We supply gripping equipment to machine builders, who fit it to robots that load lathes and grinders with round work.
They need a large pneumatic three-jaw concentric gripper that holds work from outside or from inside.

1. Volume is 200 a year. Aim for a works cost of €2,400 each, with switches for both end positions.
2. The jaws move together, 17 mm each, in 1.25 s.
3. It carries work of 100 kg at 6 bar. Customers' fingers stand up to 210 mm over the jaws and weigh up to 8.5 kg each.
4. At 6 bar with short fingers, the three jaws together give 20 kN closing and 21 kN opening. With 210 mm fingers they still close with about 12 kN.
5. Supply is 3 to 8 bar. The customer's cell provides the valve, and a check valve that keeps the air in if the supply fails.
6. Each jaw withstands 5.5 kN along the gripper's axis.
7. Centring repeats within 0.05 mm.
8. It stays within 325 mm diameter, 145 mm height and 25 kg.
9. Robot side: three M12 bolts evenly spaced on a 220 mm circle, and two 10 mm dowels 240 mm apart across the centre, parallel to a line through two of the bolts.
10. Finger side, per jaw: two M12 screws 44 mm apart, with 16 mm locating sleeves.
11. Air comes through two G1/4 ports. Signals are 24 V PNP on M8 plugs. Every jaw position accepts our stock switches, the 8 mm round inductive type and the magnetic type for a 4 mm C-slot.
12. It works indoors, to IP40, and is regreased without dismantling.
13. Prepare it for two later options, a dust cover and a sprung ejector.
14. The maker is a general machine shop with CNC machining, grinding, sheet-metal work, welding and printing. Its regular suppliers cast, forge, mould, extrude, heat-treat and coat.

# The design

The hard numbers are 20 kN of closing force at 6 bar, a height of 145 mm and a bolt circle of 220 mm. They pull against each other, so I begin there.

**Force against height**

Pushing each jaw directly with its own radial cylinder is the simplest idea. Each would give 6.67 kN, which at 0.6 N/mm² needs 11,100 mm², a 119 mm bore. That leaves 26 mm of the height for the jaws and all the walls, and the three would still need synchronising. One central piston with a wedge synchronises the jaws by itself and multiplies the force.

The slope of the wedge settles the bore. With greased slides at a friction of 0.1, a slope of 17 mm in 30 leans 29.5° from the axis and gives 1/tan(29.5° + 5.7°) − 0.1 = 1.32 times the piston force. The last term is friction in the jaw guides. At 45° the ratio is only 0.72 and the bore grows to about 247 mm, which runs into the M12 bolts. At 17 in 51 a 148 mm bore would do, but 21 mm more travel makes the gripper at least 149.5 mm high. I take 17 in 30 and a bore of 185 mm, which leaves 11 mm of wall to the bolt holes.

The rod is 42.9 mm, in a 43 mm bush. At 6 bar the piston gives 0.6 × 26,880 = 16.1 kN up and 0.6 × 25,430 = 15.3 kN down. Times 1.32, that is 21 kN opening and 20 kN closing. The height adds up as cover 12, piston 19, travel 30, roof 24, guideway 42 and jaws 1.5 mm proud: 128.5 mm.

**Long fingers want to tip the jaws**

I design the guides for nearly the full closing force of one jaw, 6,560 N, at 210 mm over the jaw. That is 248 mm over the hook that holds against it: 1,630 Nm. The ribs bear over about 87 mm, so the couple is 1,630 / 0.058 = 28 kN at each end. One rib a side, bearing on 4.7 mm of its height, would see nearly 140 MPa at its ends on an aluminium groove. Three a side bring that to about 45 MPa. Tipping also costs force, through friction in the guides. I estimate that about 12 kN in all is left at 210 mm. That is 4 kN a jaw, or 5.3 kN at 8 bar, so the 6,560 N covers both.

The jaws are 16MnCr5, milled, case-hardened and ground on the ribs. Flank play is 0.06 mm before the housing's hard coat takes 0.02. Guideways and jaws are gauged to one master, so any jaw fits. Closed, a jaw ends 115 mm from the axis. Open, it ends at 132, still inside the mouth at 139.

**The hook**

Three arms on the rod end in slanted T-heads, 26 mm wide and 10 thick, which push the jaws out and pull them in. The wedge is one piece with the rod, also case-hardened 16MnCr5. The guideway's 42 mm less 30 of travel and the clearances leaves only 11.5 mm of head engaged when closed. At 8 bar each head takes 20.3/3 = 6.8 kN axially, or 11.7 kN square to the slide. On about 145 mm² that is 80 MPa, which hardened faces bear. The stress gathers in the corners, so the loaded roots are drilled round at 4 mm, which also gives the grinding wheel its run-out. Bending and fatigue at these roots, in the lips and the jaws' thin side walls, must still be worked out before release. Three ground pads guide the wedge on the flats of its chamber.

**Body and piston**

A steel housing of this shape, roughly 3.5 litres, would weigh over 27 kg alone. I use 7075-T6. A die-cast body would still need its bore and guideways machined, and 200 a year don't repay the die at €2,400 a gripper. So the housing is turned and milled from solid and hard-anodised, with the cylinder bored straight into it and no liner. The rod runs in a pressed-in bronze bush that can be renewed.

The piston is aluminium too, but the height leaves only a 4.5 mm web under its M16 screw. At 180 Nm the preload is 54 to 82 kN, against a pull of 20.3 kN at 8 bar. The upper value shears the web at 82,000 / (π × 22 × 4.5) = 264 MPa, with bending on top. That is too close for aluminium, so a hub of quenched and tempered 42CrMo4 carries the screw, and the piston is screwed onto its M90 × 1.5 thread. In bar this thick, the steel is sure to bear only about 320 MPa in shear before it yields; the web's bending is still to be calculated.

The bottom cover is milled from 12 mm plate. Twelve M8 screws hold about 22 kN at 8 bar, about 2 kN each. Only 3.7 mm remains under their heads, so the housing is drilled clear for 10 mm and the screws have a length to stretch. I estimate the floor's bulge at 0.25 mm. A 0.5 mm recess keeps it off the robot's plate.

The small flat parts, the centre cover and three oblong plates, are laser-cut stainless. The gasket is laser-cut NBR. None needs a mould or die, which suits the volume. O-rings, the PTFE guide band, magnets, switches, nipples and screws are bought.

**Air, grease and signals**

Both ports are on one rear flat. One feeds down to a channel in the cover, the other up, across and down through the roof. A stroke takes 26,880 × 30 mm³ = 0.81 litres. In 1.25 s that is about 18 m/s through a 6.8 mm drilling. Three sunk nipples feed the guideway floors, and drillings in each jaw carry grease to its ribs and T-slot.

An inductive switch under the rear jaw reads a steel cam for "open". A magnetic switch in the C-slot behind it reads the piston for "closed". Both leads stay on the housing and end in clipped M8 plugs, so no cable crosses a moving joint. The other two jaws have the same seats, empty.

For the options there are M5 threads on top and beside the guideway mouths, and three spring pockets under the oblong plates.

**Putting it together**

After the air plug, nipples and dowels, the bush goes in with its two seals, then the jaws from outside, left 29 to 35 mm out. The wedge is lowered by a handle in its M8 thread until its heads rest on the jaws' shelves. Each jaw is pushed in, and the wedge sinks and draws all three home. Piston and hub follow from below, then gasket, cover, top plates and switches. The M12 bolts go in from the finger side. The magnetic switch slides in from below, so changing it means taking the gripper off its plate. I accept that for a slot that is open along the whole piston travel.

**Check against the brief**

- Volume and cost: nothing needs a dedicated mould or die. Not costed: the €2,400, switches included, needs a full costing before release. The linerless bore, solid stock and laser-cut plates serve the aim.
- Stroke: met, 17 mm a jaw. The 1.25 s is to be tested, with the 28,350 × 38 mm³ = 1.08 litres that the slimmer wedge and wider bore take.
- Force with short fingers: missed. The 20 and 21 kN hold by calculation with fresh grease, but only right at the jaws and with no margin on closing. With fingers of 50 mm about 17 kN is left for closing. Before release the wedge must become slimmer, 17 in 38, and the bore grow to 190 mm, which leaves 8.5 mm of wall to the bolt holes. The model doesn't have these changes yet: it still shows the wedge at 17 in 30, the 185 mm bore and the height of 128.5 mm. With the hook 96 mm under the grip of a 50 mm finger, the piston's 16.1 kN closing and 17.0 kN opening then give 1/tan(24.1° + 5.7°) / (1 + 2 × 0.1 × 96 / 58) = 1.31 times as much, about 21 and 22 kN. Hooks and guides have to be worked out again for that: at 8 bar each head then takes 14.4 kN square to the slide instead of 11.7, and a jaw with 210 mm fingers gives up to 7.0 kN, more than the 6,560 N its guides are designed for. The jaws' lips, which the steeper slot thins toward the shelf, and the gasket and air drillings beside the wider bore have to be laid out anew as well. To be tested, as is the 12 kN at 210 mm. Stale grease lowers all of these.
- 100 kg at 6 bar: to be tested, since it rests on the closing force above. By calculation there is a safety of 2 if the friction on the work is 0.12 at 50 mm or 0.17 at 210 mm. That is at rest: lifted at 1 g, the same safety takes 0.23 or 0.33. Work with less friction, and all smooth, oily work, needs fingers that reach under it. Work and three fingers lifted at 1 g load the jaws with 125.5 × 9.81 × 2 = 2,460 N.
- 3 to 8 bar: sized for 8 bar, proof test to come. At 3 bar the force is half. The wedge doesn't lock itself, so the grip depends on the customer's check valve.
- 5.5 kN along the axis: met for a load centred on the jaw, about 2 MPa on six flanks, on top of the 45 MPa from long fingers. Even thick 7075-T6 yields only at about 300 MPa. Fatigue at the groove roots under long fingers has yet to be worked out. Off-centre loads are to be tested.
- Repeatability of 0.05 mm: to be tested. The wedge has 0.05 mm of play at each pad, less the hard coat's 0.02, and shifts all three jaws with it. That can use up the 0.05 mm, so the pads must first be fitted closer.
- Size: met, 292 mm diameter and 128.5 mm high, against 325 and 145. The slimmer wedge adds 8 mm each to cylinder and guideway, which makes 144.5 mm.
- Mass: met. I state 22 kg; my sum of the pieces is nearer 19, to be weighed. The slimmer wedge's 16 mm of height bring about 19 × 16 / 128.5 = 2.4 kg more, which still keeps either figure under 25.
- Robot and finger interfaces, ports, switches and plugs: met, with three M12 bolt holes on 220 mm, two 10 mm dowel holes 240 mm apart and parallel to two bolts, M12 threads 44 mm apart under 16 mm seats, two G1/4 ports, and both switch seats at every jaw.
- IP40: to be tested. The guideways are open at their mouths, and the two unused inductive seats lead up to them with nothing to close them. They need no plugs: 124 mm from the axis, they come out in front of a closed jaw, and an open one leaves 0.7 mm at most over them. The gaps round the jaws must keep out a 1 mm wire.
- Greasing in place: met for jaws and wedge, once with the jaws closed and once open. The cylinder has no nipple and keeps its grease from assembly. That part stays open: an endurance run must show that the grease lasts, or the cylinder needs a feed too.
- Options: met, threads and pockets are there.

design.py (build123d, millimetres) builds the pieces and their assembly, and ends with product, the parts list, where each made piece names the folder of its shop programs. Its other words: bodies: what moves as one, the first standing still; joins: how the copies of a body hold; joints: a tree, each at 0 in the pose drawn; flexible: thin and springy; stops: copies that meet at the end of a range; couples: gears, screws, belts and cables; cables: drawn only; order: each copy with the way it comes from, and how far; show: about six seconds of the product at work; part_of: the larger machine; in_place: wound, tied or threaded where it sits; carries: the load of its use; yearly: how many are made in a year; spec: the ratings, loads, sizes and flows of such a product; aside: pushed off its place meanwhile; drives: what moves each axis; tools: tool points with their payload; tolerances: datums, sizes and fits that matter, by piece. Part 1 of 2:

FILE: design.py
"""Pneumatic three-jaw centric gripper: bore 185, body 292, 17 mm stroke a jaw, drawn closed.

Air under the piston lifts a three-armed wedge hook, whose slanted T-heads push the jaws out along
toothed guideways; air over the piston draws them in. At 6 bar the piston gives 16.1 kN up and
15.3 kN down. The wedge's 30 : 17, less friction of 0.1 on greased slides and ribs, makes that 21 and
20 kN on the three jaws together. Fingers tilt the jaws and add friction: the closing force is about
17 kN at 50 mm over the jaws and 12 kN at 210 mm, and falls in step with the pressure. For 100 kg with
a safety of 2 at 6 bar, the fingers need a friction of 0.12 or 0.17 on the work, or must reach under it.
"""
from math import atan2, cos, degrees, pi, radians, sin, sqrt, tan

from build123d import *


# Layout. Heights named _Z are measured from the mounting face.
JAW_ANGLES = (90, 210, 330)
FLAT_ANGLES = (30, 150, 270)
REAR, LEFT_REAR, FRONT = JAW_ANGLES[0], FLAT_ANGLES[1], FLAT_ANGLES[2]
STROKE = 17
TRAVEL = 30  # of the piston
SLANT = degrees(atan2(STROKE, TRAVEL))
STROKE_SECONDS = 1.25
RATED_BAR, PEAK_BAR = 6, 8
GRIP_DISTANCE = 210  # of the longest finger
EDGE, FINE_EDGE = 0.5, 0.3  # chamfers on edges and lead-ins

# Threads: major diameter, pitch, tap drill. G1/4 is a pipe thread to ISO 228.
M2, M3, M4, M5 = (2, 0.4, 1.6), (3, 0.5, 2.5), (4, 0.7, 3.3), (5, 0.8, 4.2)
M8, M12, M16 = (8, 1.25, 6.8), (12, 1.75, 10.2), (16, 2, 14)
M8_FINE, M90_FINE, G14 = (8, 1, 7), (90, 1.5, 88.5), (13.157, 1.337, 11.8)
DRILL_POINT, JIG_POINT = 140, 118  # carbide drills on the machines, HSS drills in a jig

# Housing, outside. A _FLAT is a face's distance from the axis.
BODY_D = 292
SEAM_Z, LEDGE_UNDER_Z, LEDGE_Z, TOP_Z = 12, 64, 89, 127
BARREL_JAW_FLAT, BARREL_FLAT, BARREL_R = 118, 121.5, 30
MOUTH_FLAT, LEDGE_FLAT, TOP_FLAT = 139, 130, 108
TOP_CHAMFER = 2
MOUNT_PCD, MOUNT_D = 220, 13  # for three M12 bolts
RELIEF_R, RELIEF_BLEND = 12, 5
TOP_HOLE_AT, TOP_HOLE_SIDE = 80, 32  # M5, for the optional dust cover
MOUTH_HOLE_SIDE, MOUTH_HOLE_ZS = 35, (96.5, 107.5)
M5_DEPTHS = (11, 14)  # thread and drill

# Toothed guideways
GUIDE_W, GUIDE_Z = 40, 85
FLOOR_RELIEF_W, FLOOR_RELIEF_DEPTH = 19, 0.5
FLOOR_RELIEF_AT = 100  # its inner end
TOOTH_FIRST, TOOTH_PITCH, TOOTH_COUNT = 8, 10, 3
TOOTH_HEIGHTS = [TOOTH_FIRST + k * TOOTH_PITCH for k in range(TOOTH_COUNT)]  # over the guide floor
TOOTH_DEPTH, TOOTH_TIP, FLANK = 5.5, 4, 15
TOOTH_ROOT_R = 0.8
# The hard coat takes 0.02 of each play. Guideways and jaws are gauged to one master, so any jaw fits
FLANK_PLAY, SIDE_PLAY, TIP_PLAY = 0.06, 0.4, 0.6

# Jaw. Lengths are measured from the gripper's axis when closed, heights from the guide floor.
JAW_STEP, JAW_OUT, JAW_TOP = 46, 115, 43.5
JAW_IN, JAW_UNDER, NOSE_ROOM = 19, 0.2, 0.3
JAW_NOSE_TOP = TOP_Z - GUIDE_Z - NOSE_ROOM
JAW_W = GUIDE_W - 2 * SIDE_PLAY
RIB_TIP = GUIDE_W / 2 + TOOTH_DEPTH - TIP_PLAY
RIB_RUNOUT, RIB_ROOT_R = 0.6, 0.5  # a level land at each rib's root lets the grinding wheel run out
FINGER_HOLES = (57, 101)
SLEEVE_D, SLEEVE_DEPTH = 16, 4  # H7 seats for the fingers' locating sleeves
FINGER_DEPTHS = (22, 26)

# Wedge hook
WEDGE_D, WEDGE_H, WEDGE_CORNER_R = 114, 24, 4.5
WEDGE_TOP = JAW_NOSE_TOP - TRAVEL
WEDGE_UNDER = WEDGE_TOP - WEDGE_H
HOOK_AT = 45  # where a slide's outer face meets the wedge's top
HEAD_W, HEAD_T, NECK_W, LIP_T, ARM_ROOM_W = 26, 10, 11, 10, 30
HOOK_PLAY, HOOK_ROOM = 0.03, 0.3  # on the driving faces, and on the free ones
# The loaded roots of heads, necks, lips and slot floors are drilled round, a little into the face, as reliefs and run-outs for grinding
HOOK_ROOT_D, HOOK_ROOT_UNDERCUT = 4, 0.25
HOOK_ROOT_OFF = HOOK_ROOT_D / 2 - HOOK_ROOT_UNDERCUT
LIP_ROOT, FLOOR_ROOT = HEAD_T - HOOK_ROOT_OFF, HOOK_ROOT_OFF  # in a jaw's T-slot, behind its floor
# Where a neck meets its head and its arm: how far behind the slide's outer face, and how far to each side
NECK_ROOTS = [(HEAD_T + HOOK_ROOT_OFF, NECK_W / 2), (HEAD_T + LIP_T + HOOK_ROOM, NECK_W / 2 + HOOK_ROOT_OFF)]
# The lips end on a shelf, where the wedge rests while the jaws are pushed against its heads
SHELF_TOP, SHELF_END, LIP_LEAD, HEAD_LEAD = 32.5, 28.5, 2.5, 1
SHELF_ROOT_R = 2  # the side walls carry the lips' pull round this corner
PAD_W, PAD_PLAY, PAD_ROOM = 12, 0.05, 1  # three ground pads between the arms guide the wedge on the chamber's flats
HANDLE_DEPTHS = (10, 13)  # M8 for a handle, to lower the wedge by
ROD_BORE, ROD_PLAY = 43, 0.1
ROD_D = ROD_BORE - ROD_PLAY
ROD_CLEAR_DEPTH, ROD_DEPTHS = 20, (44, 49)  # the thread begins deep in the rod, so that the screw has a length to stretch
UNDERCUT_W, UNDERCUT_R, UNDERCUT_DEPTH, UNDERCUT_RAMP = 2.5, 0.8, 0.3, 15  # DIN 509 E: a round root for the arms, and the grinding wheel's run-out
UNDERCUT_D = ROD_D - 2 * UNDERCUT_DEPTH
CHAMBER_FLAT, CHAMBER_JAW_FLAT, CHAMBER_LEAD = 33, 28, 1
CHAMBER_ARM, CHAMBER_ARM_W, CHAMBER_R, CHAMBER_Z = 62, 30, 11, 71.5

# Cylinder and piston, whose heights are measured from its lower stop face
BORE, PISTON_H = 185, 19
ROOF_Z = SEAM_Z + PISTON_H + TRAVEL
SEAL_LEAD, SEAL_LEAD_RISE = 1.5, 0.7  # lead-in where an O-ring passes
PISTON_D, RIM_IN, BOSS_D, STOP_RISE = 184.4, 178, 110, 0.5  # the rim stops on the cover, next to its screws, and the boss on the roof
# The piston is screwed down on the flange of a steel hub, whose thin web bears the screw's preload
HUB_THREAD, HUB_FLANGE_D, HUB_FLANGE_TOP, HUB_ROOM, HUB_LEAD = M90_FINE, 110, 5.5, 0.2, 1
HUB_RING, HUB_GROOVE_W, HUB_SEAL_BORE, HUB_SEAL_TOP = (87, 2), 3, 90.2, 9
HUB_HOLE, HUB_CBORE, HUB_SEAT, PISTON_SCREW_L = 17, 25.5, 10, 45
SPANNER_HOLE, SPANNER_DEPTH, SPANNER_AT = 6, 6, 30
PILOT_BORE, PILOT_DEPTH, PILOT_PLAY, PILOT_L = 22, 4.5, 0.05, 4
PILOT_D = PILOT_BORE - PILOT_PLAY
ROD_SHOULDER = SEAM_Z + PISTON_H - GUIDE_Z
ROD_END = ROD_SHOULDER - PILOT_L
BAND_AT, BAND_W, BAND_T, BAND_GAP, BAND_GROOVE_W, BAND_ROOT = 6.8, 4, 1.5, 2, 4.2, 181.8
PISTON_RING, PISTON_GROOVE_AT, PISTON_GROOVE_W, PISTON_GROOVE_D = (178, 4), 13.5, 5.4, 178.2
END_RING, END_SEAT_D, END_SEAT_DEPTH = (22, 2), 27.2, 1.6
PIN_D, PIN_L, PIN_OUT, PIN_AT = 4, 10, 4, 17  # keeps the magnets facing the switches
PIN_TIGHT, PIN_TIGHT_DEPTH = 3.98, 7  # reamed, in the hub
PIN_FREE, PIN_FREE_DEPTH = 4.5, 5  # drilled, in the rod
MAGNET_D, MAGNET_H, MAGNET_AT, MAGNET_HOLE, MAGNET_DEPTH = 10, 8, 82, 10.1, 11.5
MAGNET_Z = SEAM_Z + STOP_RISE + MAGNET_DEPTH - MAGNET_H / 2

# Bronze rod bush, pressed in from the cylinder; the air holds it on a shoulder round the chamber
BUSH_SEAT_D, BUSH_TIGHT, BUSH_BAND, BUSH_TOP_Z, BUSH_H = 80, 0.09, 0.03, 72, 10.5
BUSH_D, BUSH_Z = BUSH_SEAT_D + BUSH_TIGHT, BUSH_TOP_Z - BUSH_H / 2
BUSH_RING, BUSH_GROOVE_W, BUSH_GROOVE_D = (76, 2), 2.7, 76.8
ROD_RING, ROD_GROOVE_W, ROD_GROOVE_D = (42, 3), 4, 47.9

# Countersunk screws to DIN 7991, cap screws to ISO 4762 and, in M16, to DIN 7984: head diameter, head height, key
SUNK_HEADS = {3: (6, 1.7, 2), 5: (10, 2.8, 3)}
CAP_HEADS = {4: (7, 4, 3), 8: (13, 8, 6), 16: (24, 9, 12)}

# Bottom cover and gasket
RECESS_D, RECESS_DEPTH = 192, 0.5  # only the rim seats on the adapter plate: the floor bulges 0.25 at 8 bar
GASKET_T, GASKET_SEAT, GASKET_IN, GASKET_OUT = 2, 1.6, 189, 196
GASKET_EAR_R, GASKET_HOLE, GASKET_BLEND = 10, 10, 4
GASKET_ROOM, GASKET_FLOOR_R = 1, 1  # the rubber bulges to each side; the groove's corners are round, as the cover bends there
BASE_SCREW_PCD, BASE_SCREW_L = 216, 30
BASE_SCREW_ANGLES = (-45, -11, 11, 45)  # about each mounting hole, clear of the air risers and switch grooves
BASE_HOLE, BASE_CBORE, BASE_CBORE_DEPTH = 9, 14, 8.3
BASE_CLEAR_DEPTH, BASE_DEPTHS = 10, (29, 32)  # the threads begin deep in the housing, so that the screws stretch and keep their preload
DOWEL_D, DOWEL_L, DOWEL_OUT, DOWEL_AT, DOWEL_ANGLES = 6, 16, 6, 120, (120, 300)
DOWEL_TIGHT, DOWEL_TIGHT_DEPTH = 5.98, 12  # reamed, in the housing
DOWEL_FREE, DOWEL_FREE_DEPTH = 6.05, 8  # reamed, in the cover
LOCATOR_D, LOCATOR_ANGLES = 10, (180, 0)  # H7, for the dowels of the robot's adapter plate

# Air, on the right rear flat: A opens, B closes
PORT_ANGLE, PORT_SIDE, PORT_Z, PORT_DEPTHS = 30, 38, 47, (12, 15)
A_SIDE, B_SIDE = -PORT_SIDE, PORT_SIDE
AIR_D = M8[2]  # the cross drillings are at the plug's tap drill size
RISER_D, RISER_PAST, CHANNEL_W, CHANNEL_Z = 7, 4, 12, 8
RISER_AT, DROP_AT, CROSS_Z = 96, 74, 76
PLUG_L, PLUG_SUNK, PLUG_DEPTHS, PLUG_KEY = 6, 1, (10, 13), 4  # parallel M8, so they go in below the face

# Grease. A sunk nipple on the rear ledge feeds each guideway's floor, and a groove under the jaw takes it up.
# With the jaws closed it comes out between the ribs; with them open, in the T-slots and the chamber.
NIPPLE_FLAT, NIPPLE_SEAT_D = 118, 16
NIPPLE_KEY, NIPPLE_HEAD, NIPPLE_L, NIPPLE_CUP = 9, 3, 6.5, 6  # DIN 3405 A
GREASE_AT, GREASE_D, GREASE_PAST, GREASE_GROOVE_DEPTH = 86, 4, 2, 1.2
GREASE_RISER_AT, GREASE_RISER_D, GREASE_CROSS_D = 74, 3.5, 2.5
GREASE_BRANCH, GREASE_BRANCH_D = 18, 4.5
GREASE_HEIGHTS = [height + TOOTH_PITCH / 2 for height in TOOTH_HEIGHTS[:-1]]

# Centre cover, which lies on the housing's top, and oblong plates
LID_JAW_FLAT, LID_FLAT, LID_R, LID_T = 45.5, 43, 3, 1
LID_SCREW_AT, LID_SCREW_L, LID_HOLE, LID_SINK = 38, 8, 5.1, 6.4
M3_DEPTHS = (8, 10)
PLATE_AT, PLATE_L, PLATE_W, PLATE_R = 70, 60, 26, 4
PLATE_CLIP, PLATE_CLIP_ANGLE = 11, 30
PLATE_BORE, PLATE_SCREW_SIDE, PLATE_SINK = 16, 20, 10.6
PLATE_T, PLATE_HOLE, PLATE_SCREW_L = 4, 5.5, 12
INLAY_GAP = 0.25
SPRING_POCKET_D, SPRING_POCKET_Z = 18, 95  # for the optional push star
LABEL_L, LABEL_H, LABEL_T, LABEL_R, LABEL_Z = 33, 12, 0.5, 2, 40

# Switch seats
GROOVE_W, GROOVE_EDGE = 11, 1
GROOVE_FLAT, GROOVE_END_Z, NOTCH_FLAT = 107, 62, 103
C_SLOT_D, C_SLOT_AT, C_SLOT_END_Z = 4.2, 105.6, 61.5  # 4 mm C-slot, open below: a switch clamps anywhere along the stroke
SENSOR_AT, SENSOR_D, SENSOR_L, SENSOR_HOLE, SENSOR_TIP_Z = 124, 8, 45, 8.5, 84.3  # smooth 8 mm barrel
SWITCH_D, SWITCH_L, SWITCH_RIB, SWITCH_RIB_W = 4.1, 22, 4, 2.9
SWITCH_Z = MAGNET_Z - SWITCH_L / 2
SWITCH_LEAD_AT, SWITCH_SCREW_AT, SWITCH_SCREW_L, SWITCH_SCREW_RISE = 19, 7, 6, 0.15
HOLDER_L, HOLDER_H, HOLDER_R, HOLDER_SLIT, HOLDER_SCREW_SIDE = 34, 14, 1, 1, 11
HOLDER_T = 2 * (SENSOR_AT - BARREL_JAW_FLAT)
M4_HOLE, HOLDER_CBORE, HOLDER_CBORE_DEPTH, HOLDER_SCREW_L = 4.5, 8, 2.5, 20
M4_DEPTHS = (12, 14)
CAM_W, CAM_H, CAM_L, CAM_R, CAM_HOLE_SIDE = 18, 9, 10, 3.5, 4.5
# The adjuster sets the switching point from 8 to 15 mm of stroke, and the cam screw clamps the cam on it
CAM_POCKET_AT, CAM_ROOM, ADJUSTER_L, CAM_SCREW_L = 95, 0.15, 16, 25
CAM_FACE = CAM_POCKET_AT + ADJUSTER_L
CAM_HEIGHT, CAM_POCKET_TOP = JAW_UNDER + CAM_H / 2, JAW_UNDER + CAM_H + CAM_ROOM

# The switches' two M8 plugs, clipped to the barrel under the rear ledge
CONNECTOR_D, CONNECTOR_L, CONNECTOR_SIDE, CONNECTOR_Z = 10, 32, 32, 27
CLIP_W, CLIP_T, CLIP_TAB, CLIP_SIDE, CLIP_HOLE_AT, CLIP_SCREW_L = 9, 0.5, 15, 48, 10.5, 10
CLIP_GAP = 1  # between the band's ends when it lies on the plug, so that the screw squeezes it
CLIP_SEAT = 2 * CLIP_T + CLIP_GAP
CONNECTOR_AT = BARREL_JAW_FLAT + CLIP_T + CONNECTOR_D / 2


def turned(angle, out, side=0.0):
    """The point that lies so far out along a ray from the axis, and so far to its left."""
    c, s = cos(radians(angle)), sin(radians(angle))
    return out * c - side * s, out * s + side * c


def spots(angles, out, sides=(0,)):
    return [turned(angle, out, side) for angle in angles for side in sides]


def wall(angle, flat):
    """An upright face seen from outside: x to the ray's left, y the height."""
    return Plane((*turned(angle, flat), 0), x_dir=(*turned(angle, 0, 1), 0), z_dir=(*turned(angle, 1), 0))


def above(z, points):
    return [Pos(x, y, z) for x, y in points]


def below(z, points):
    return [Pos(x, y, z) * Rot(180, 0, 0) for x, y in points]


MOUNT_SPOTS = spots(FLAT_ANGLES, MOUNT_PCD / 2)
BASE_SCREW_SPOTS = spots([angle + turn for angle in FLAT_ANGLES for turn in BASE_SCREW_ANGLES], BASE_SCREW_PCD / 2)
DOWEL_SPOTS = spots(DOWEL_ANGLES, DOWEL_AT)
LOCATOR_SPOTS = spots(LOCATOR_ANGLES, DOWEL_AT)
RISER_A, RISER_B = spots([PORT_ANGLE], RISER_AT, (A_SIDE, B_SIDE))
DROP_SPOT = turned(PORT_ANGLE, DROP_AT, B_SIDE)
CHANNEL_END = turned(PORT_ANGLE, DROP_AT, A_SIDE * DROP_AT / RISER_AT)
TOP_HOLE_SPOTS = spots(JAW_ANGLES, TOP_HOLE_AT, (-TOP_HOLE_SIDE, TOP_HOLE_SIDE))
LID_SCREW_SPOTS = spots(FLAT_ANGLES, LID_SCREW_AT)
PLATE_SPOTS = spots(FLAT_ANGLES, PLATE_AT)
PLATE_SCREW_SPOTS = spots(FLAT_ANGLES, PLATE_AT, (-PLATE_SCREW_SIDE, PLATE_SCREW_SIDE))
SENSOR_SPOTS = spots(JAW_ANGLES, SENSOR_AT)
C_SLOT_SPOTS = spots(JAW_ANGLES, C_SLOT_AT)
MAGNET_SPOTS = spots(JAW_ANGLES, MAGNET_AT)
PIN_SPOT = turned(JAW_ANGLES[0], PIN_AT)
MOUTH_HOLES = [(side, z) for side in (-MOUTH_HOLE_SIDE, MOUTH_HOLE_SIDE) for z in MOUTH_HOLE_ZS]
HOLDER_Z = LEDGE_UNDER_Z - HOLDER_H / 2
HOLDER_HOLES = [(side, HOLDER_Z) for side in (-HOLDER_SCREW_SIDE, HOLDER_SCREW_SIDE)]
CLIP_HOLES = [(side, CONNECTOR_Z + CLIP_HOLE_AT) for side in (-CLIP_SIDE, CLIP_SIDE)]
PORTS = [(A_SIDE, PORT_Z), (B_SIDE, PORT_Z)]
CROSS_PORT = (B_SIDE, CROSS_Z)
SPANNER_SPOTS = spots((0, 180), SPANNER_AT)
GREASE_END, NIPPLE_SIDE = turned(REAR - PORT_ANGLE, GREASE_AT)
NIPPLE_DEPTHS = (PLUG_DEPTHS[0], NIPPLE_FLAT - GREASE_END + GREASE_PAST)
NIPPLES = {PORT_ANGLE: [(-NIPPLE_SIDE, CROSS_Z), (NIPPLE_SIDE, CROSS_Z)], LEFT_REAR: [(NIPPLE_SIDE, CROSS_Z)]}
GREASE_SPOTS = spots(JAW_ANGLES, GREASE_AT)
# The branch from a jaw's grease riser to its T-slot: its length, and where it starts up the slide
BRANCH_L, BRANCH_AT = turned(-SLANT, GREASE_RISER_AT - HOOK_AT, GREASE_BRANCH - WEDGE_TOP)


# Features that several pieces share

def point_length(d, point=DRILL_POINT):
    return d / 2 / tan(radians(point / 2))


def revolved(outline):
    """A round body from its half section, (radius, height) point by point."""
    with BuildPart() as body:
        with BuildSketch(Plane.XZ):
            Polygon(*outline, align=None)
        revolve(axis=Axis.Z)
    return body.part


def drilled(d, depth, lead=0.0, point=DRILL_POINT):
    """A blind hole down from z = 0 with the drill's point, and a lead-in if one is given."""
    mouth = [(d / 2 + lead, 0), (d / 2, -lead)] if lead else [(d / 2, 0)]
    return revolved([(0, 0), *mouth, (d / 2, -depth), (0, -depth - point_length(d, point))])


def tapped(thread, depths):
    """A blind thread down from z = 0, and the tap drill's hole beyond it."""
    (d, _, core), (full, deep) = thread, depths
    return revolved([(0, 0), (d / 2, 0), (d / 2, -full), (core / 2, -full), (core / 2, -deep), (0, -deep - point_length(core))])


def sink(tool, places):
    """Takes a hole out of the piece being built at each place."""
    with Locations(*places):
        add(tool, mode=Mode.SUBTRACT)


def on_wall(angle, flat, points):
    return [wall(angle, flat).location * Pos(side, z) for side, z in points]


def six_sided(jaw_flat, flat, radius):
    """Three sides toward the jaws and three between them, with round corners."""
    half = (2 * flat - jaw_flat) / sqrt(3)
    with BuildSketch() as outline:
        Polygon(*spots(JAW_ANGLES, jaw_flat, (-half, half)), align=None)
        fillet(outline.vertices(), radius)
    return outline.sketch


def lid_outline(gap=0.0):
    return six_sided(LID_JAW_FLAT + gap, LID_FLAT + gap, LID_R + gap)


def barrel_outline():
    return six_sided(BARREL_JAW_FLAT, BARREL_FLAT, BARREL_R)


def chamber_flats(gap=0.0):
    return six_sided(CHAMBER_JAW_FLAT + gap, CHAMBER_FLAT + gap, CHAMBER_R + gap)


def cover_outline():
    """The barrel's outline with a notch under each switch groove."""
    with BuildSketch() as outline:
        add(barrel_outline())
        with PolarLocations(BARREL_JAW_FLAT, 3, JAW_ANGLES[0]):
            SlotOverall(2 * (BARREL_JAW_FLAT - NOTCH_FLAT), GROOVE_W, mode=Mode.SUBTRACT)
        mouths = spots(JAW_ANGLES, BARREL_JAW_FLAT, (-GROOVE_W / 2, GROOVE_W / 2))
        chamfer([outline.vertices().sort_by_distance((*mouth, 0))[0] for mouth in mouths], GROOVE_EDGE)
    return outline.sketch


def ledge_outline():
    with BuildSketch() as outline:
        Circle(BODY_D / 2)
        RegularPolygon(MOUTH_FLAT, 3, major_radius=False, rotation=FLAT_ANGLES[0], mode=Mode.INTERSECT)
        RegularPolygon(LEDGE_FLAT, 3, major_radius=False, rotation=JAW_ANGLES[0], mode=Mode.INTERSECT)
    return outline.sketch


def top_triangle():
    """The top tier before its corners are cut: three long flats, each with a blended bolt relief."""
    with BuildSketch() as outline:
        RegularPolygon(TOP_FLAT, 3, major_radius=False, rotation=JAW_ANGLES[0])
        with Locations(*MOUNT_SPOTS):
            Circle(RELIEF_R, mode=Mode.SUBTRACT)
        fillet([v for v in outline.vertices() if Vector(v).length < BODY_D / 2], RELIEF_BLEND)
    return outline.sketch


def tooth_half(side, play=0.0):
    """Half the height of a guide groove, or with play of a rib, so far from the guideway's middle."""
    return TOOTH_TIP / 2 + (GUIDE_W / 2 + TOOTH_DEPTH - side) * tan(radians(FLANK)) - play


def toothed_section(root, tip, low, high, play=0.0, runout=0.0):
    """A bar with three trapezoidal teeth on each side, whose flanks may end in a level run-out."""
    flank = [(side, tooth_half(max(side, root + runout), play)) for side in sorted({root, root + runout, tip})]
    right = [(root, low)]
    for height in TOOTH_HEIGHTS:
        right += [(side, height - half) for side, half in flank] + [(side, height + half) for side, half in reversed(flank)]
    right.append((root, high))
    with BuildSketch() as section:
        Polygon(*right, *[(-side, z) for side, z in reversed(right)], align=None)
    return section.sketch


def guideway_section():
    with BuildSketch() as section:
        add(toothed_section(GUIDE_W / 2, GUIDE_W / 2 + TOOTH_DEPTH, 0, JAW_TOP))
        fillet([v for v in section.vertices() if abs(v.X) > RIB_TIP], TOOTH_ROOT_R)
    return section.sketch


def jaw_section():
    with BuildSketch() as section:
        add(toothed_section(JAW_W / 2, RIB_TIP, JAW_UNDER, JAW_TOP, FLANK_PLAY, RIB_RUNOUT))
        on_ribs = section.vertices().filter_by_position(Axis.Y, JAW_UNDER + EDGE, JAW_TOP - EDGE)
        fillet(on_ribs.group_by(lambda v: abs(v.X))[0], RIB_ROOT_R)
    return section.sketch


def star(reach, width, angles=JAW_ANGLES):
    """Three arms, which point at the jaws unless other angles are given."""
    crotch = width / 2 / sqrt(3)
    corners = ((crotch, -width / 2), (reach, -width / 2), (reach, width / 2))
    return [turned(angle, out, side) for angle in angles for out, side in corners]


def chamber_outline():
    with BuildSketch() as outline:
        Polygon(*star(CHAMBER_ARM, CHAMBER_ARM_W), align=None)
        fillet([v for v in outline.vertices() if Vector(v).length > CHAMBER_ARM], CHAMBER_R)
        add(chamber_flats())
    return outline.sketch


def wedge_outline(stock=0.0):
    """Three arms, and between them the three guide pads."""
    with BuildSketch() as outline:
        Polygon(*star(CHAMBER_ARM, HEAD_W), align=None)
        Polygon(*star(CHAMBER_FLAT - PAD_PLAY + stock, PAD_W, FLAT_ANGLES), align=None)
        fillet([v for v in outline.vertices() if Vector(v).length < HEAD_W], WEDGE_CORNER_R)
    return outline.sketch


def slide_at(behind, height):
    """How far from the axis a plane that lies so far behind a slide's outer face is, at a height."""
    return HOOK_AT - behind / cos(radians(SLANT)) - (height - WEDGE_TOP) * tan(radians(SLANT))


def hook_plane(angle=0):
    """Square to a slanted slide: x across it, y out of its outer face."""
    down = (*turned(angle, sin(radians(SLANT))), -cos(radians(SLANT)))
    return Plane((*turned(angle, HOOK_AT), WEDGE_TOP), x_dir=(*turned(angle, 0, 1), 0), z_dir=down)


def plate_outline(gap=0.0):
    """An oblong plate, long along y, its two corners toward the gripper's axis clipped."""
    x, y, clip = PLATE_W / 2, PLATE_L / 2, PLATE_CLIP * tan(radians(PLATE_CLIP_ANGLE))
    with BuildSketch() as outline:
        Polygon((x, -y), (x, y), (clip - x, y), (-x, y - PLATE_CLIP), (-x, PLATE_CLIP - y), (clip - x, -y), align=None)
        fillet(outline.vertices(), PLATE_R)
        if gap:
            offset(amount=gap)
    return outline.sketch


def gasket_outline(gap=0.0):
    """A disc with an ear round each air passage."""
    with BuildSketch() as outline:
        Circle(GASKET_OUT / 2 + gap)
        with Locations(RISER_A, RISER_B):
            Circle(GASKET_EAR_R + gap)
        on_rim = [v for v in outline.vertices() if abs(Vector(v).length - GASKET_OUT / 2 - gap) < 0.01]
        fillet([v for v in on_rim if min((Vector(v) - Vector(ear)).length for ear in (RISER_A, RISER_B)) < GASKET_EAR_R + gap + 1], GASKET_BLEND - gap)
    return outline.sketch


def gasket_groove():
    """Down from z = 0, with round corners at its floor."""
    with BuildPart() as groove:
        with BuildSketch():
            add(gasket_outline(GASKET_ROOM))
            Circle(GASKET_IN / 2 - GASKET_ROOM, mode=Mode.SUBTRACT)
        extrude(amount=-GASKET_SEAT)
        fillet(groove.edges().group_by(Axis.Z)[0], GASKET_FLOOR_R)
    return groove.part


def channel_outline():
    """The way from riser A into the cylinder."""
    with BuildSketch() as outline:
        SlotCenterPoint((Vector(RISER_A) + Vector(CHANNEL_END)) / 2, RISER_A, CHANNEL_W)
    return outline.sketch


# Made pieces

def make_housing():
    with BuildPart() as housing:
        # Top tier, ledge and cylinder barrel
        with BuildSketch(Plane.XY.offset(LEDGE_Z)):
            add(top_triangle())
        extrude(amount=TOP_Z - LEDGE_Z)
        chamfer(housing.edges().group_by(Axis.Z)[-1], TOP_CHAMFER)
        with BuildSketch(Plane.XY.offset(LEDGE_UNDER_Z)):
            Circle(BODY_D)
        extrude(amount=LEDGE_Z - LEDGE_UNDER_Z)
        extrude(ledge_outline(), amount=TOP_Z, mode=Mode.INTERSECT)
        with BuildSketch(Plane.XY.offset(SEAM_Z)):
            add(barrel_outline())
        extrude(amount=LEDGE_UNDER_Z - SEAM_Z)

        # Cylinder and seat of the rod bush
        bush = BUSH_SEAT_D / 2
        with BuildSketch(Plane.XZ):
            Polygon((0, SEAM_Z), (BORE / 2 + SEAL_LEAD_RISE, SEAM_Z), (BORE / 2, SEAM_Z + SEAL_LEAD), (BORE / 2, ROOF_Z),
                    (bush + SEAL_LEAD_RISE, ROOF_Z), (bush, ROOF_Z + SEAL_LEAD), (bush, BUSH_TOP_Z), (0, BUSH_TOP_Z), align=None)
        revolve(axis=Axis.Z, mode=Mode.SUBTRACT)

        # Guideways with their floor reliefs, and the wedge chamber with its lead-in
        guideway = guideway_section()
        for angle in JAW_ANGLES:
            with BuildSketch(wall(angle, 0)):
                with Locations((0, GUIDE_Z)):
                    add(guideway)
            extrude(amount=BODY_D / 2, mode=Mode.SUBTRACT)
        with BuildSketch(Plane.XY.offset(GUIDE_Z)):
            with PolarLocations(MOUTH_FLAT, 3, JAW_ANGLES[0]):
                SlotOverall(2 * (MOUTH_FLAT - FLOOR_RELIEF_AT), FLOOR_RELIEF_W)
        extrude(amount=-FLOOR_RELIEF_DEPTH, mode=Mode.SUBTRACT)
        with BuildSketch(Plane.XY.offset(CHAMBER_Z)):
            add(chamber_outline())
        extrude(amount=TOP_Z - CHAMBER_Z, mode=Mode.SUBTRACT)
        with BuildSketch(Plane.XY.offset(TOP_Z)):
            add(chamber_flats(CHAMBER_LEAD))
        extrude(amount=-2 * CHAMBER_LEAD, taper=45, mode=Mode.SUBTRACT)

        # Seats of the oblong plates, and the spring pockets
        seat = plate_outline(INLAY_GAP)
        with BuildSketch(Plane.XY.offset(TOP_Z)):
            with PolarLocations(PLATE_AT, 3, FLAT_ANGLES[0]):
                add(seat)
        extrude(amount=-PLATE_T, mode=Mode.SUBTRACT)
        with Locations(*above(TOP_Z, PLATE_SPOTS)):
            Hole(SPRING_POCKET_D / 2, TOP_Z - SPRING_POCKET_Z)

        # Holes from above
        sink(tapped(M3, M3_DEPTHS), above(TOP_Z, LID_SCREW_SPOTS))
        with Locations(*above(TOP_Z, LID_SCREW_SPOTS)):
            CounterSinkHole(M3[0] / 2, LID_HOLE / 2, M3_DEPTHS[0], counter_sink_angle=90)
        sink(tapped(M5, M5_DEPTHS), above(TOP_Z - PLATE_T, PLATE_SCREW_SPOTS) + above(TOP_Z, TOP_HOLE_SPOTS))
        sink(drilled(MOUNT_D, LEDGE_Z, EDGE), above(LEDGE_Z, MOUNT_SPOTS))

        # Holes from below
        sink(tapped(M8, BASE_DEPTHS), below(SEAM_Z, BASE_SCREW_SPOTS))
        sink(drilled(BASE_HOLE, BASE_CLEAR_DEPTH), below(SEAM_Z, BASE_SCREW_SPOTS))
        sink(drilled(DOWEL_TIGHT, DOWEL_TIGHT_DEPTH, EDGE), below(SEAM_Z, DOWEL_SPOTS))
        sink(drilled(C_SLOT_D, C_SLOT_END_Z - SEAM_Z), below(SEAM_Z, C_SLOT_SPOTS))
        sink(drilled(SENSOR_HOLE, GUIDE_Z - LEDGE_UNDER_Z), below(LEDGE_UNDER_Z, SENSOR_SPOTS))

        # Under and beside each guideway's mouth: switch groove, holder screws, dust cover screws
        for angle in JAW_ANGLES:
            with BuildSketch(wall(angle, GROOVE_FLAT)):
                SlotOverall(2 * GROOVE_END_Z, GROOVE_W, rotation=90)
            extrude(amount=BARREL_JAW_FLAT - GROOVE_FLAT, mode=Mode.SUBTRACT)
            with BuildSketch(wall(angle, BARREL_JAW_FLAT)):
                SlotOverall(2 * (GROOVE_END_Z + GROOVE_EDGE), GROOVE_W + 2 * GROOVE_EDGE, rotation=90)
            extrude(amount=-2 * GROOVE_EDGE, taper=45, mode=Mode.SUBTRACT)
            sink(tapped(M4, M4_DEPTHS), on_wall(angle, BARREL_JAW_FLAT, HOLDER_HOLES))
            sink(tapped(M5, M5_DEPTHS), on_wall(angle, MOUTH_FLAT, MOUTH_HOLES))
        sink(tapped(M4, M4_DEPTHS), on_wall(REAR, BARREL_JAW_FLAT, CLIP_HOLES))

        # Air: A runs down to the cover's channel; B up, across and down through the roof
        sink(tapped(G14, PORT_DEPTHS), on_wall(PORT_ANGLE, BARREL_FLAT, PORTS))
        sink(drilled(AIR_D, BARREL_FLAT - RISER_AT), on_wall(PORT_ANGLE, BARREL_FLAT, PORTS))
        sink(drilled(RISER_D, PORT_Z - SEAM_Z + RISER_PAST), below(SEAM_Z, [RISER_A]))
        sink(drilled(RISER_D, CROSS_Z - SEAM_Z + RISER_PAST), below(SEAM_Z, [RISER_B]))
        sink(drilled(RISER_D, CROSS_Z - ROOF_Z + RISER_PAST), below(ROOF_Z, [DROP_SPOT]))
        sink(drilled(AIR_D, LEDGE_FLAT - DROP_AT), on_wall(PORT_ANGLE, LEDGE_FLAT, [CROSS_PORT]))
        sink(tapped(M8, PLUG_DEPTHS), on_wall(PORT_ANGLE, LEDGE_FLAT, [CROSS_PORT]))

        # Grease: from each nipple in under a guideway, and up through its floor
        for angle, points in NIPPLES.items():
            with Locations(*on_wall(angle, LEDGE_FLAT, points)):
                Hole(NIPPLE_SEAT_D / 2, LEDGE_FLAT - NIPPLE_FLAT)
            sink(tapped(M8_FINE, NIPPLE_DEPTHS), on_wall(angle, NIPPLE_FLAT, points))
        sink(drilled(GREASE_D, GUIDE_Z - CROSS_Z), above(GUIDE_Z, GREASE_SPOTS))
    return housing.part


def make_bottom_cover():
    with BuildPart() as cover:
        extrude(cover_outline(), amount=SEAM_Z)

        # Recess in the mounting face, gasket groove and air channel
        with BuildSketch():
            Circle(RECESS_D / 2)
        extrude(amount=RECESS_DEPTH, mode=Mode.SUBTRACT)
        sink(gasket_groove(), [Pos(0, 0, SEAM_Z)])
        with BuildSketch(Plane.XY.offset(SEAM_Z)):
            add(channel_outline())
        extrude(amount=CHANNEL_Z - SEAM_Z, mode=Mode.SUBTRACT)

        # Screws, bolts, dowels and the bottom air feed
        with Locations(*below(0, BASE_SCREW_SPOTS)):
            CounterBoreHole(BASE_HOLE / 2, BASE_CBORE / 2, BASE_CBORE_DEPTH)
        with Locations(*below(0, MOUNT_SPOTS)):
            Hole(MOUNT_D / 2)
        with Locations(*below(0, LOCATOR_SPOTS)):
            CounterSinkHole(LOCATOR_D / 2, LOCATOR_D / 2 + EDGE, counter_sink_angle=90)
        with Locations(*below(0, [RISER_A, RISER_B])):
            Hole(M8[0] / 2)
        sink(drilled(DOWEL_FREE, DOWEL_FREE_DEPTH, EDGE), above(SEAM_Z, DOWEL_SPOTS))
    return cover.part


def make_jaw():
    """Along +x; the origin is on the gripper's axis, level with the guide floor."""
    with BuildPart() as jaw:
        with BuildSketch(Plane.YZ.offset(JAW_IN)):
            add(jaw_section())
        extrude(amount=JAW_OUT - JAW_IN)

        # The nose: mitred to clear the wedge's pads and lead the ribs in, lowered under the centre cover, and its shelf
        with BuildSketch():
            Polygon(*star(JAW_STEP, PAD_W + 2 * PAD_ROOM, [angle - REAR for angle in FLAT_ANGLES]), align=None)
        extrude(amount=JAW_TOP, mode=Mode.SUBTRACT)
        with Locations((JAW_STEP, 0, JAW_NOSE_TOP)):
            Box(JAW_STEP, GUIDE_W, JAW_TOP, align=(Align.MAX, Align.CENTER, Align.MIN), mode=Mode.SUBTRACT)
        with BuildSketch(Plane.XZ):
            with Locations((SHELF_END, SHELF_TOP)):
                RectangleRounded(JAW_STEP, JAW_TOP, SHELF_ROOT_R, align=(Align.MAX, Align.MIN))
        extrude(amount=GUIDE_W / 2, both=True, mode=Mode.SUBTRACT)
        chamfer(jaw.edges().group_by(Axis.Z)[-1], EDGE)

        # A vee across the shelf, which leaves the lead-in of lips and side walls
        with BuildSketch(Plane.XZ):
            with Locations((slide_at(HEAD_T, SHELF_TOP - LIP_LEAD), SHELF_TOP)):
                RegularPolygon(LIP_LEAD, 4)
        extrude(amount=HEAD_W / 2, both=True, mode=Mode.SUBTRACT)
        with Locations(*above(SHELF_TOP, spots([0], slide_at(HEAD_T, SHELF_TOP - LIP_LEAD), (-HEAD_W / 2, HEAD_W / 2)))):
            Cone(0, LIP_LEAD, LIP_LEAD, align=(Align.CENTER, Align.CENTER, Align.MAX), mode=Mode.SUBTRACT)

        # Slanted T-slot: room for the head, for the neck between the lips and for the wedge's arm, and the round roots of lips and floor
        with BuildSketch(hook_plane()):
            Rectangle(HEAD_W + 2 * HOOK_ROOM, HEAD_T, align=(Align.CENTER, Align.MAX))
            Rectangle(NECK_W + 2 * HOOK_ROOM, HOOK_AT, align=(Align.CENTER, Align.MAX))
            with Locations((0, -HEAD_T - LIP_T)):
                Rectangle(ARM_ROOM_W, HOOK_AT, align=(Align.CENTER, Align.MAX))
            with Locations(*[(way * HEAD_W / 2, -behind) for behind in (LIP_ROOT, FLOOR_ROOT) for way in (-1, 1)]):
                Circle(HOOK_ROOT_D / 2)
        extrude(amount=2 * JAW_TOP, both=True, mode=Mode.SUBTRACT)

        # Grease: a groove as long as the stroke, a riser, cross drillings between the ribs and a branch to the T-slot
        with BuildSketch(Plane.XY.offset(JAW_UNDER)):
            with Locations((GREASE_AT - STROKE / 2, 0)):
                SlotCenterToCenter(STROKE, GREASE_D)
        extrude(amount=GREASE_GROOVE_DEPTH, mode=Mode.SUBTRACT)
        sink(drilled(GREASE_RISER_D, GREASE_HEIGHTS[-1] + GREASE_PAST), below(0, [(GREASE_RISER_AT, 0)]))
        with Locations(*[Plane.XZ.location * Pos(GREASE_RISER_AT, height) for height in GREASE_HEIGHTS]):
            Hole(GREASE_CROSS_D / 2)
        sink(drilled(GREASE_BRANCH_D, BRANCH_L), [hook_plane().location * Pos(0, 0, -BRANCH_AT) * Rot(90, 0, 0)])

        # Finger seat: M12 under a 16 H7 sleeve seat
        fingers = above(JAW_TOP, [(x, 0) for x in FINGER_HOLES])
        sink(tapped(M12, FINGER_DEPTHS), fingers)
        with Locations(*fingers):
            CounterSinkHole(SLEEVE_D / 2, SLEEVE_D / 2 + EDGE, SLEEVE_DEPTH, counter_sink_angle=90)

        # Pocket and thread for the switch cam
        with BuildSketch(Plane.YZ.offset(CAM_POCKET_AT)):
            RectangleRounded(CAM_W + 2 * CAM_ROOM, 2 * CAM_POCKET_TOP, CAM_R)
        extrude(amount=JAW_OUT - CAM_POCKET_AT, mode=Mode.SUBTRACT)
        sink(tapped(M4, M4_DEPTHS), on_wall(0, CAM_POCKET_AT, [(CAM_HOLE_SIDE, CAM_HEIGHT)]))
    return jaw.part


def make_wedge():
    """The origin is on the rod's axis, level with the guide floor when closed."""
    with BuildPart() as wedge:
        # Pilot, rod and disc, and the arms and pads that are left of the disc
        ramp = UNDERCUT_DEPTH / tan(radians(UNDERCUT_RAMP))
        with BuildSketch(Plane.XZ) as half:
            Polygon((0, ROD_END), (PILOT_D / 2 - FINE_EDGE, ROD_END), (PILOT_D / 2, ROD_END + FINE_EDGE), (PILOT_D / 2, ROD_SHOULDER),
                    (ROD_D / 2 - SEAL_LEAD_RISE, ROD_SHOULDER), (ROD_D / 2, ROD_SHOULDER + SEAL_LEAD),
                    (ROD_D / 2, WEDGE_UNDER - UNDERCUT_W), (UNDERCUT_D / 2, WEDGE_UNDER - UNDERCUT_W + ramp), (UNDERCUT_D / 2, WEDGE_UNDER),
                    (WEDGE_D / 2 - HEAD_LEAD, WEDGE_UNDER), (WEDGE_D / 2, WEDGE_UNDER + HEAD_LEAD), (WEDGE_D / 2, WEDGE_TOP),
                    (0, WEDGE_TOP), align=None)
            fillet([v for v in half.vertices() if abs(v.X - UNDERCUT_D / 2) < 0.01], UNDERCUT_R)
        revolve(axis=Axis.Z)
        with BuildSketch(Plane.XY.offset(WEDGE_TOP)):
            Circle(WEDGE_D)
            add(wedge_outline(), mode=Mode.SUBTRACT)
        extrude(amount=-WEDGE_H - EDGE, mode=Mode.SUBTRACT)

        # Each arm's slanted outer face with its lead-ins, and the two round-rooted grooves that leave its T-head
        for angle in JAW_ANGLES:
            with BuildSketch(hook_plane(angle)):
                with Locations((0, -HOOK_PLAY)):
                    Rectangle(GUIDE_W, WEDGE_H, align=(Align.CENTER, Align.MIN))
                with Locations((-HEAD_W / 2, -HOOK_PLAY), (HEAD_W / 2, -HOOK_PLAY)):
                    RegularPolygon(HEAD_LEAD, 4)
                with Locations((-HEAD_W / 2, HOOK_PLAY - HEAD_T), (HEAD_W / 2, HOOK_PLAY - HEAD_T)):
                    Rectangle(HEAD_W - NECK_W, HOOK_PLAY + LIP_T + HOOK_ROOM, align=(Align.CENTER, Align.MAX))
                with Locations(*[(way * side, -behind) for behind, side in NECK_ROOTS for way in (-1, 1)]):
                    Circle(HOOK_ROOT_D / 2)
            extrude(amount=2 * WEDGE_H, both=True, mode=Mode.SUBTRACT)

        # Threads for the handle and the piston's screw, and the hole for its pin
        sink(tapped(M8, HANDLE_DEPTHS), above(WEDGE_TOP, [(0, 0)]))
        sink(tapped(M16, ROD_DEPTHS), below(ROD_END, [(0, 0)]))
        sink(drilled(HUB_HOLE, ROD_CLEAR_DEPTH), below(ROD_END, [(0, 0)]))
        sink(drilled(PIN_FREE, PIN_FREE_DEPTH, FINE_EDGE), below(ROD_SHOULDER, [PIN_SPOT]))
    return wedge.part


def make_piston():
    rim, boss, high = PISTON_D / 2, BOSS_D / 2, PISTON_H - STOP_RISE
    thread, seal, recess = HUB_THREAD[0] / 2, HUB_SEAL_BORE / 2, HUB_FLANGE_D / 2 + HUB_ROOM
    with BuildPart() as piston:
        with BuildSketch(Plane.XZ):
            Polygon((RIM_IN / 2, 0), (rim - EDGE, 0), (rim, EDGE), (rim, high - EDGE), (rim - EDGE, high),
                    (boss + STOP_RISE, high), (boss, PISTON_H), (thread, PISTON_H), (thread, HUB_SEAL_TOP), (seal, HUB_SEAL_TOP),
                    (seal, HUB_FLANGE_TOP + EDGE), (seal + EDGE, HUB_FLANGE_TOP), (recess, HUB_FLANGE_TOP), (recess, STOP_RISE),
                    (RIM_IN / 2 - STOP_RISE, STOP_RISE), align=None)
            for root, at, width in ((BAND_ROOT, BAND_AT, BAND_GROOVE_W), (PISTON_GROOVE_D, PISTON_GROOVE_AT, PISTON_GROOVE_W)):
                with Locations((root / 2, at)):
                    Rectangle(rim, width, align=(Align.MIN, Align.CENTER), mode=Mode.SUBTRACT)
        revolve(axis=Axis.Z)
        sink(drilled(MAGNET_HOLE, MAGNET_DEPTH, EDGE, JIG_POINT), below(STOP_RISE, MAGNET_SPOTS))
    return piston.part


def make_piston_hub():
    """Its heights are the piston's. The thread's relief holds an O-ring."""
    flange, thread, relief, pilot = HUB_FLANGE_D / 2, HUB_THREAD[0] / 2, HUB_RING[0] / 2, PILOT_BORE / 2
    seat, web, start = PISTON_H - END_SEAT_DEPTH, PISTON_H - PILOT_DEPTH, HUB_FLANGE_TOP + HUB_GROOVE_W
    with BuildPart() as hub:
        with BuildSketch(Plane.XZ):
            Polygon((HUB_CBORE / 2, STOP_RISE), (flange, STOP_RISE), (flange, HUB_FLANGE_TOP - EDGE), (flange - EDGE, HUB_FLANGE_TOP),
                    (relief, HUB_FLANGE_TOP), (relief, start), (thread, start), (thread, PISTON_H - HUB_LEAD), (thread - HUB_LEAD, PISTON_H),
                    (END_SEAT_D / 2, PISTON_H), (END_SEAT_D / 2, seat), (pilot + FINE_EDGE, seat), (pilot, seat - FINE_EDGE), (pilot, web),
                    (HUB_HOLE / 2, web), (HUB_HOLE / 2, HUB_SEAT + EDGE), (HUB_HOLE / 2 + EDGE, HUB_SEAT), (HUB_CBORE / 2, HUB_SEAT), align=None)
        revolve(axis=Axis.Z)
        sink(drilled(PIN_TIGHT, PIN_TIGHT_DEPTH, FINE_EDGE, JIG_POINT), above(PISTON_H, [PIN_SPOT]))
        sink(drilled(SPANNER_HOLE, SPANNER_DEPTH, FINE_EDGE, JIG_POINT), below(STOP_RISE, SPANNER_SPOTS))
    return hub.part


def make_rod_bush():
    """The origin is its middle, where both seal grooves lie."""
    with BuildPart() as bush:
        Cylinder(BUSH_D / 2, BUSH_H)
        Hole(ROD_BORE / 2)
        chamfer(bush.edges().filter_by(GeomType.CIRCLE), EDGE)
        Cylinder(ROD_GROOVE_D / 2, ROD_GROOVE_W, mode=Mode.SUBTRACT)
        with BuildSketch():
            Circle(BUSH_D)
            Circle(BUSH_GROOVE_D / 2, mode=Mode.SUBTRACT)
        extrude(amount=BUSH_GROOVE_W / 2, both=True, mode=Mode.SUBTRACT)
    return bush.part


def make_centre_cover():
    with BuildPart() as cover:
        extrude(lid_outline(), amount=LID_T)
        with Locations(*above(LID_T, LID_SCREW_SPOTS)):
            CounterSinkHole(LID_HOLE / 2, LID_SINK / 2, counter_sink_angle=90)
    return cover.part


def make_oblong_plate():
    with BuildPart() as plate:
        extrude(plate_outline(), amount=PLATE_T)
        Hole(PLATE_BORE / 2)
        with Locations((0, -PLATE_SCREW_SIDE, PLATE_T), (0, PLATE_SCREW_SIDE, PLATE_T)):
            CounterSinkHole(PLATE_HOLE / 2, PLATE_SINK / 2, counter_sink_angle=90)
    return plate.part


def make_gasket():
    with BuildPart() as gasket:
        with BuildSketch():
            add(gasket_outline())
            Circle(GASKET_IN / 2, mode=Mode.SUBTRACT)
            add(channel_outline(), mode=Mode.SUBTRACT)
            with Locations(RISER_B):
                Circle(GASKET_HOLE / 2, mode=Mode.SUBTRACT)
        extrude(amount=GASKET_T)
    return gasket.part


def make_switch_cam():
    """Its outer face is z = 0."""
    with BuildPart() as cam:
        with BuildSketch():
            RectangleRounded(CAM_W, CAM_H, CAM_R)
        extrude(amount=-CAM_L)
        with Locations((CAM_HOLE_SIDE, 0)):
            Hole(M4_HOLE / 2)
        with Locations((-CAM_HOLE_SIDE, 0)):
            Hole(M4[0] / 2)
    return cam.part


def make_sensor_holder():
    """Its back is z = 0 and the sensor lies along y. The screw at +x crosses the slit and clamps the sensor."""
    with BuildPart() as holder:
        with BuildSketch(Plane.XZ):
            with Locations((0, HOLDER_T / 2)):
                RectangleRounded(HOLDER_L, HOLDER_T, HOLDER_R)
                Circle(SENSOR_D / 2, mode=Mode.SUBTRACT)
        extrude(amount=HOLDER_H / 2, both=True)
        chamfer(holder.edges().filter_by(GeomType.CIRCLE).group_by(SortBy.RADIUS)[-1], EDGE)
        with Locations((HOLDER_L / 2, 0, HOLDER_T / 2)):
            Box(HOLDER_L, HOLDER_H, HOLDER_SLIT, mode=Mode.SUBTRACT)
        with Locations((-HOLDER_SCREW_SIDE, 0, HOLDER_T), (HOLDER_SCREW_SIDE, 0, HOLDER_T)):
            CounterBoreHole(M4_HOLE / 2, HOLDER_CBORE / 2, HOLDER_CBORE_DEPTH)
    return holder.part


def make_nameplate():
    with BuildPart() as plate:
        with BuildSketch():
            RectangleRounded(LABEL_L, LABEL_H, LABEL_R)
        extrude(amount=LABEL_T)
    return plate.part


# Bought pieces

def key_socket(key, depth):
    with BuildPart() as socket:
        with BuildSketch():
            RegularPolygon(key / 2, 6, major_radius=False)
        extrude(amount=-depth)
    return socket.part


def make_cap_screw(d, length):
    head, height, key = CAP_HEADS[d]
    with BuildPart() as screw:
        add(revolved([(0, -length), (d / 2 - EDGE, -length), (d / 2, EDGE - length), (d / 2, 0), (head / 2, 0),
                      (head / 2, height - EDGE), (head / 2 - EDGE, height), (0, height)]))
        sink(key_socket(key, height / 2), [Pos(0, 0, height)])
    return screw.part


def make_sunk_screw(d, length):
    head, height, key = SUNK_HEADS[d]
    with BuildPart() as screw:
        add(revolved([(0, -length), (0.4 * d, -length), (d / 2, 0.1 * d - length), (d / 2, -height),
                      (head / 2, (head - d) / 2 - height), (head / 2, 0), (0, 0)]))
        add(key_socket(key, 0.7 * height), mode=Mode.SUBTRACT)
    return screw.part


def make_set_screw(d, length, key):
    with BuildPart() as screw:
        Cylinder(d / 2, length, align=(Align.CENTER, Align.CENTER, Align.MAX))
        chamfer(screw.edges().sort_by(Axis.Z)[0], d / 10)
        add(key_socket(key, 0.8 * key), mode=Mode.SUBTRACT)
    return screw.part

def make_grease_nipple():
    """Its seat is z = 0."""
    with BuildPart() as nipple:
        with BuildSketch():
            RegularPolygon(NIPPLE_KEY / 2, 6, major_radius=False)
        extrude(amount=NIPPLE_HEAD)
        Cylinder(M8_FINE[0] / 2, NIPPLE_L, align=(Align.CENTER, Align.CENTER, Align.MAX))
        sink(drilled(NIPPLE_CUP, EDGE, point=JIG_POINT), [Pos(0, 0, NIPPLE_HEAD)])
    return nipple.part


def make_pin(d, length, edge=EDGE):
    with BuildPart() as pin:
        Cylinder(d / 2, length, align=(Align.CENTER, Align.CENTER, Align.MIN))
        chamfer(pin.edges().filter_by(GeomType.CIRCLE), edge)
    return pin.part


def make_o_ring(bore, cord):
    with BuildPart() as ring:
        Torus((bore + cord) / 2, cord / 2)
    return ring.part


def make_guide_band():
    with BuildPart() as band:
        with BuildSketch():
            Circle(BAND_ROOT / 2 + BAND_T)
            Circle(BAND_ROOT / 2, mode=Mode.SUBTRACT)
            Rectangle(BORE, BAND_GAP, align=(Align.MIN, Align.CENTER), mode=Mode.SUBTRACT)
        extrude(amount=BAND_W / 2, both=True)
    return band.part


def make_magnetic_switch():
    """Its rib stands out through the C-slot toward +x, and carries the lead and the clamping screw."""
    with BuildPart() as switch:
        with BuildSketch():
            Circle(SWITCH_D / 2)
            Rectangle(SWITCH_RIB, SWITCH_RIB_W, align=(Align.MIN, Align.CENTER))
        extrude(amount=SWITCH_L)
        with Locations(*on_wall(0, SWITCH_RIB, [(0, SWITCH_SCREW_AT)])):
            Hole(M2[0] / 2)
    return switch.part


def make_connector():
    """M8 plug to IEC 61076-2-104, keyed by its three pins; the lead enters at z = 0."""
    r, nose = CONNECTOR_D / 2, CONNECTOR_L - 7
    with BuildPart() as plug:
        add(revolved([(0, 0), (2.5, 0), (r, 10), (r, nose), (4, nose), (4, CONNECTOR_L), (3, CONNECTOR_L), (3, nose), (0, nose)]))
        with Locations(*above(nose, spots((0, 90, 180), 1.7))):
            Cylinder(0.5, 6, align=(Align.CENTER, Align.CENTER, Align.MIN))
    return plug.part


def make_clip():
    """Its back is z = 0 and its loop lies along x. The screw draws the band's upper end toward the lower one."""
    with BuildPart() as clip:
        with BuildSketch(Plane.YZ):
            Rectangle(CLIP_TAB, CLIP_SEAT, align=Align.MIN)
            with Locations((0, CONNECTOR_D / 2 + CLIP_T)):
                Circle(CONNECTOR_D / 2 + CLIP_T)
                Circle(CONNECTOR_D / 2, mode=Mode.SUBTRACT)
            with Locations((0, CLIP_T)):
                Rectangle(CLIP_TAB, CLIP_GAP, align=Align.MIN, mode=Mode.SUBTRACT)
        extrude(amount=CLIP_W / 2, both=True)
        with Locations((0, CLIP_HOLE_AT)):
            Hole(M4_HOLE / 2)
    return clip.part


if __name__ == "__main__":
    jaw, cam, plate, holder = make_jaw(), make_switch_cam(), make_oblong_plate(), make_sensor_holder()
    base_screw, cam_screw, holder_screw = make_cap_screw(8, BASE_SCREW_L), make_cap_screw(4, CAM_SCREW_L), make_cap_screw(4, HOLDER_SCREW_L)
    lid_screw, plate_screw = make_sunk_screw(3, LID_SCREW_L), make_sunk_screw(5, PLATE_SCREW_L)
    adjuster, plug = make_set_screw(4, ADJUSTER_L, 2), make_set_screw(M8[0], PLUG_L, PLUG_KEY)
    dowel, magnet, connector = make_pin(DOWEL_D, DOWEL_L), make_pin(MAGNET_D, MAGNET_H, 0.2), make_connector()
    cam_places = [wall(angle, CAM_FACE).location * Pos(0, GUIDE_Z + CAM_HEIGHT) for angle in JAW_ANGLES]
    holder_seat = BARREL_JAW_FLAT + HOLDER_T - HOLDER_CBORE_DEPTH
    clip, clip_screw = make_clip(), make_cap_screw(4, CLIP_SCREW_L)
    nipple, hub_z = make_grease_nipple(), SEAM_Z + PISTON_H

    assembly = Compound(children=[
        Location() * make_housing(),  # Housing-1
        Location() * make_bottom_cover(),  # Bottom cover-1
        Pos(0, 0, SEAM_Z - GASKET_SEAT) * make_gasket(),  # Gasket-1
        *[place * base_screw for place in below(BASE_CBORE_DEPTH, BASE_SCREW_SPOTS)],  # Base screw
        *[place * dowel for place in above(SEAM_Z - DOWEL_OUT, DOWEL_SPOTS)],  # Dowel
        *[place * plug for place in on_wall(PORT_ANGLE, LEDGE_FLAT - PLUG_SUNK, [CROSS_PORT])],  # Screw plug
        *[place * plug for place in below(PLUG_SUNK, [RISER_A, RISER_B])],  # Screw plug
        *[place * nipple for angle, points in NIPPLES.items() for place in on_wall(angle, NIPPLE_FLAT, points)],  # Grease nipple
        Pos(0, 0, BUSH_Z) * make_rod_bush(),  # Rod bush-1
        Pos(0, 0, BUSH_Z) * make_o_ring(*BUSH_RING),  # Bush seal-1
        Pos(0, 0, BUSH_Z) * make_o_ring(*ROD_RING),  # Rod seal-1
        Pos(0, 0, GUIDE_Z) * make_wedge(),  # Wedge-1
        Pos(0, 0, SEAM_Z) * make_piston(),  # Piston-1
        Pos(0, 0, SEAM_Z) * make_piston_hub(),  # Piston hub-1
        Pos(0, 0, SEAM_Z + HUB_FLANGE_TOP + HUB_GROOVE_W / 2) * make_o_ring(*HUB_RING),  # Hub seal-1
        Pos(0, 0, SEAM_Z + PISTON_GROOVE_AT) * make_o_ring(*PISTON_RING),  # Piston seal-1
        Pos(0, 0, SEAM_Z + BAND_AT) * make_guide_band(),  # Guide band-1
        Pos(0, 0, hub_z - END_SEAT_DEPTH / 2) * make_o_ring(*END_RING),  # Rod end seal-1
        Pos(*PIN_SPOT, hub_z + PIN_OUT - PIN_L) * make_pin(PIN_D, PIN_L),  # Piston pin-1
        Pos(0, 0, SEAM_Z + HUB_SEAT) * Rot(180, 0, 0) * make_cap_screw(16, PISTON_SCREW_L),  # Piston screw-1
        *[place * magnet for place in above(MAGNET_Z - MAGNET_H / 2, MAGNET_SPOTS)],  # Magnet
        *[Pos(0, 0, GUIDE_Z) * Rot(0, 0, angle) * jaw for angle in JAW_ANGLES],  # Jaw
        *[place * cam for place in cam_places],  # Switch cam
        *[place * Pos(CAM_HOLE_SIDE, 0) * cam_screw for place in cam_places],  # Cam screw
        *[place * Pos(-CAM_HOLE_SIDE, 0) * adjuster for place in cam_places],  # Cam adjuster
        Pos(0, 0, TOP_Z) * make_centre_cover(),  # Centre cover-1
        *[place * lid_screw for place in above(TOP_Z + LID_T, LID_SCREW_SPOTS)],  # Cover screw
        *[Rot(0, 0, angle) * Pos(PLATE_AT, 0, TOP_Z - PLATE_T) * plate for angle in FLAT_ANGLES],  # Oblong plate
        *[place * plate_screw for place in above(TOP_Z, PLATE_SCREW_SPOTS)],  # Plate screw
        wall(FRONT, BARREL_FLAT).location * Pos(0, LABEL_Z) * make_nameplate(),  # Nameplate-1
        *[wall(angle, BARREL_JAW_FLAT).location * Pos(0, HOLDER_Z) * holder for angle in JAW_ANGLES],  # Sensor holder
        *[place * holder_screw for angle in JAW_ANGLES for place in on_wall(angle, holder_seat, HOLDER_HOLES)],  # Holder screw
        Pos(*SENSOR_SPOTS[0], SENSOR_TIP_Z - SENSOR_L) * make_pin(SENSOR_D, SENSOR_L),  # Inductive sensor-1
        Rot(0, 0, REAR) * Pos(C_SLOT_AT, 0, SWITCH_Z) * make_magnetic_switch(),  # Magnetic sensor-1
        wall(REAR, C_SLOT_AT - C_SLOT_D / 2 + SWITCH_SCREW_L + SWITCH_SCREW_RISE).location * Pos(0, SWITCH_Z + SWITCH_SCREW_AT) * make_set_screw(2, SWITCH_SCREW_L, 0.9),  # Sensor screw-1
        *[wall(REAR, CONNECTOR_AT).location * Pos(way * CONNECTOR_SIDE, CONNECTOR_Z) * Rot(0, way * 90, 0) * connector for way in (-1, 1)],  # Sensor plug
        *[place * Pos(0, -CLIP_HOLE_AT) * clip for place in on_wall(REAR, BARREL_JAW_FLAT, CLIP_HOLES)],  # Clip
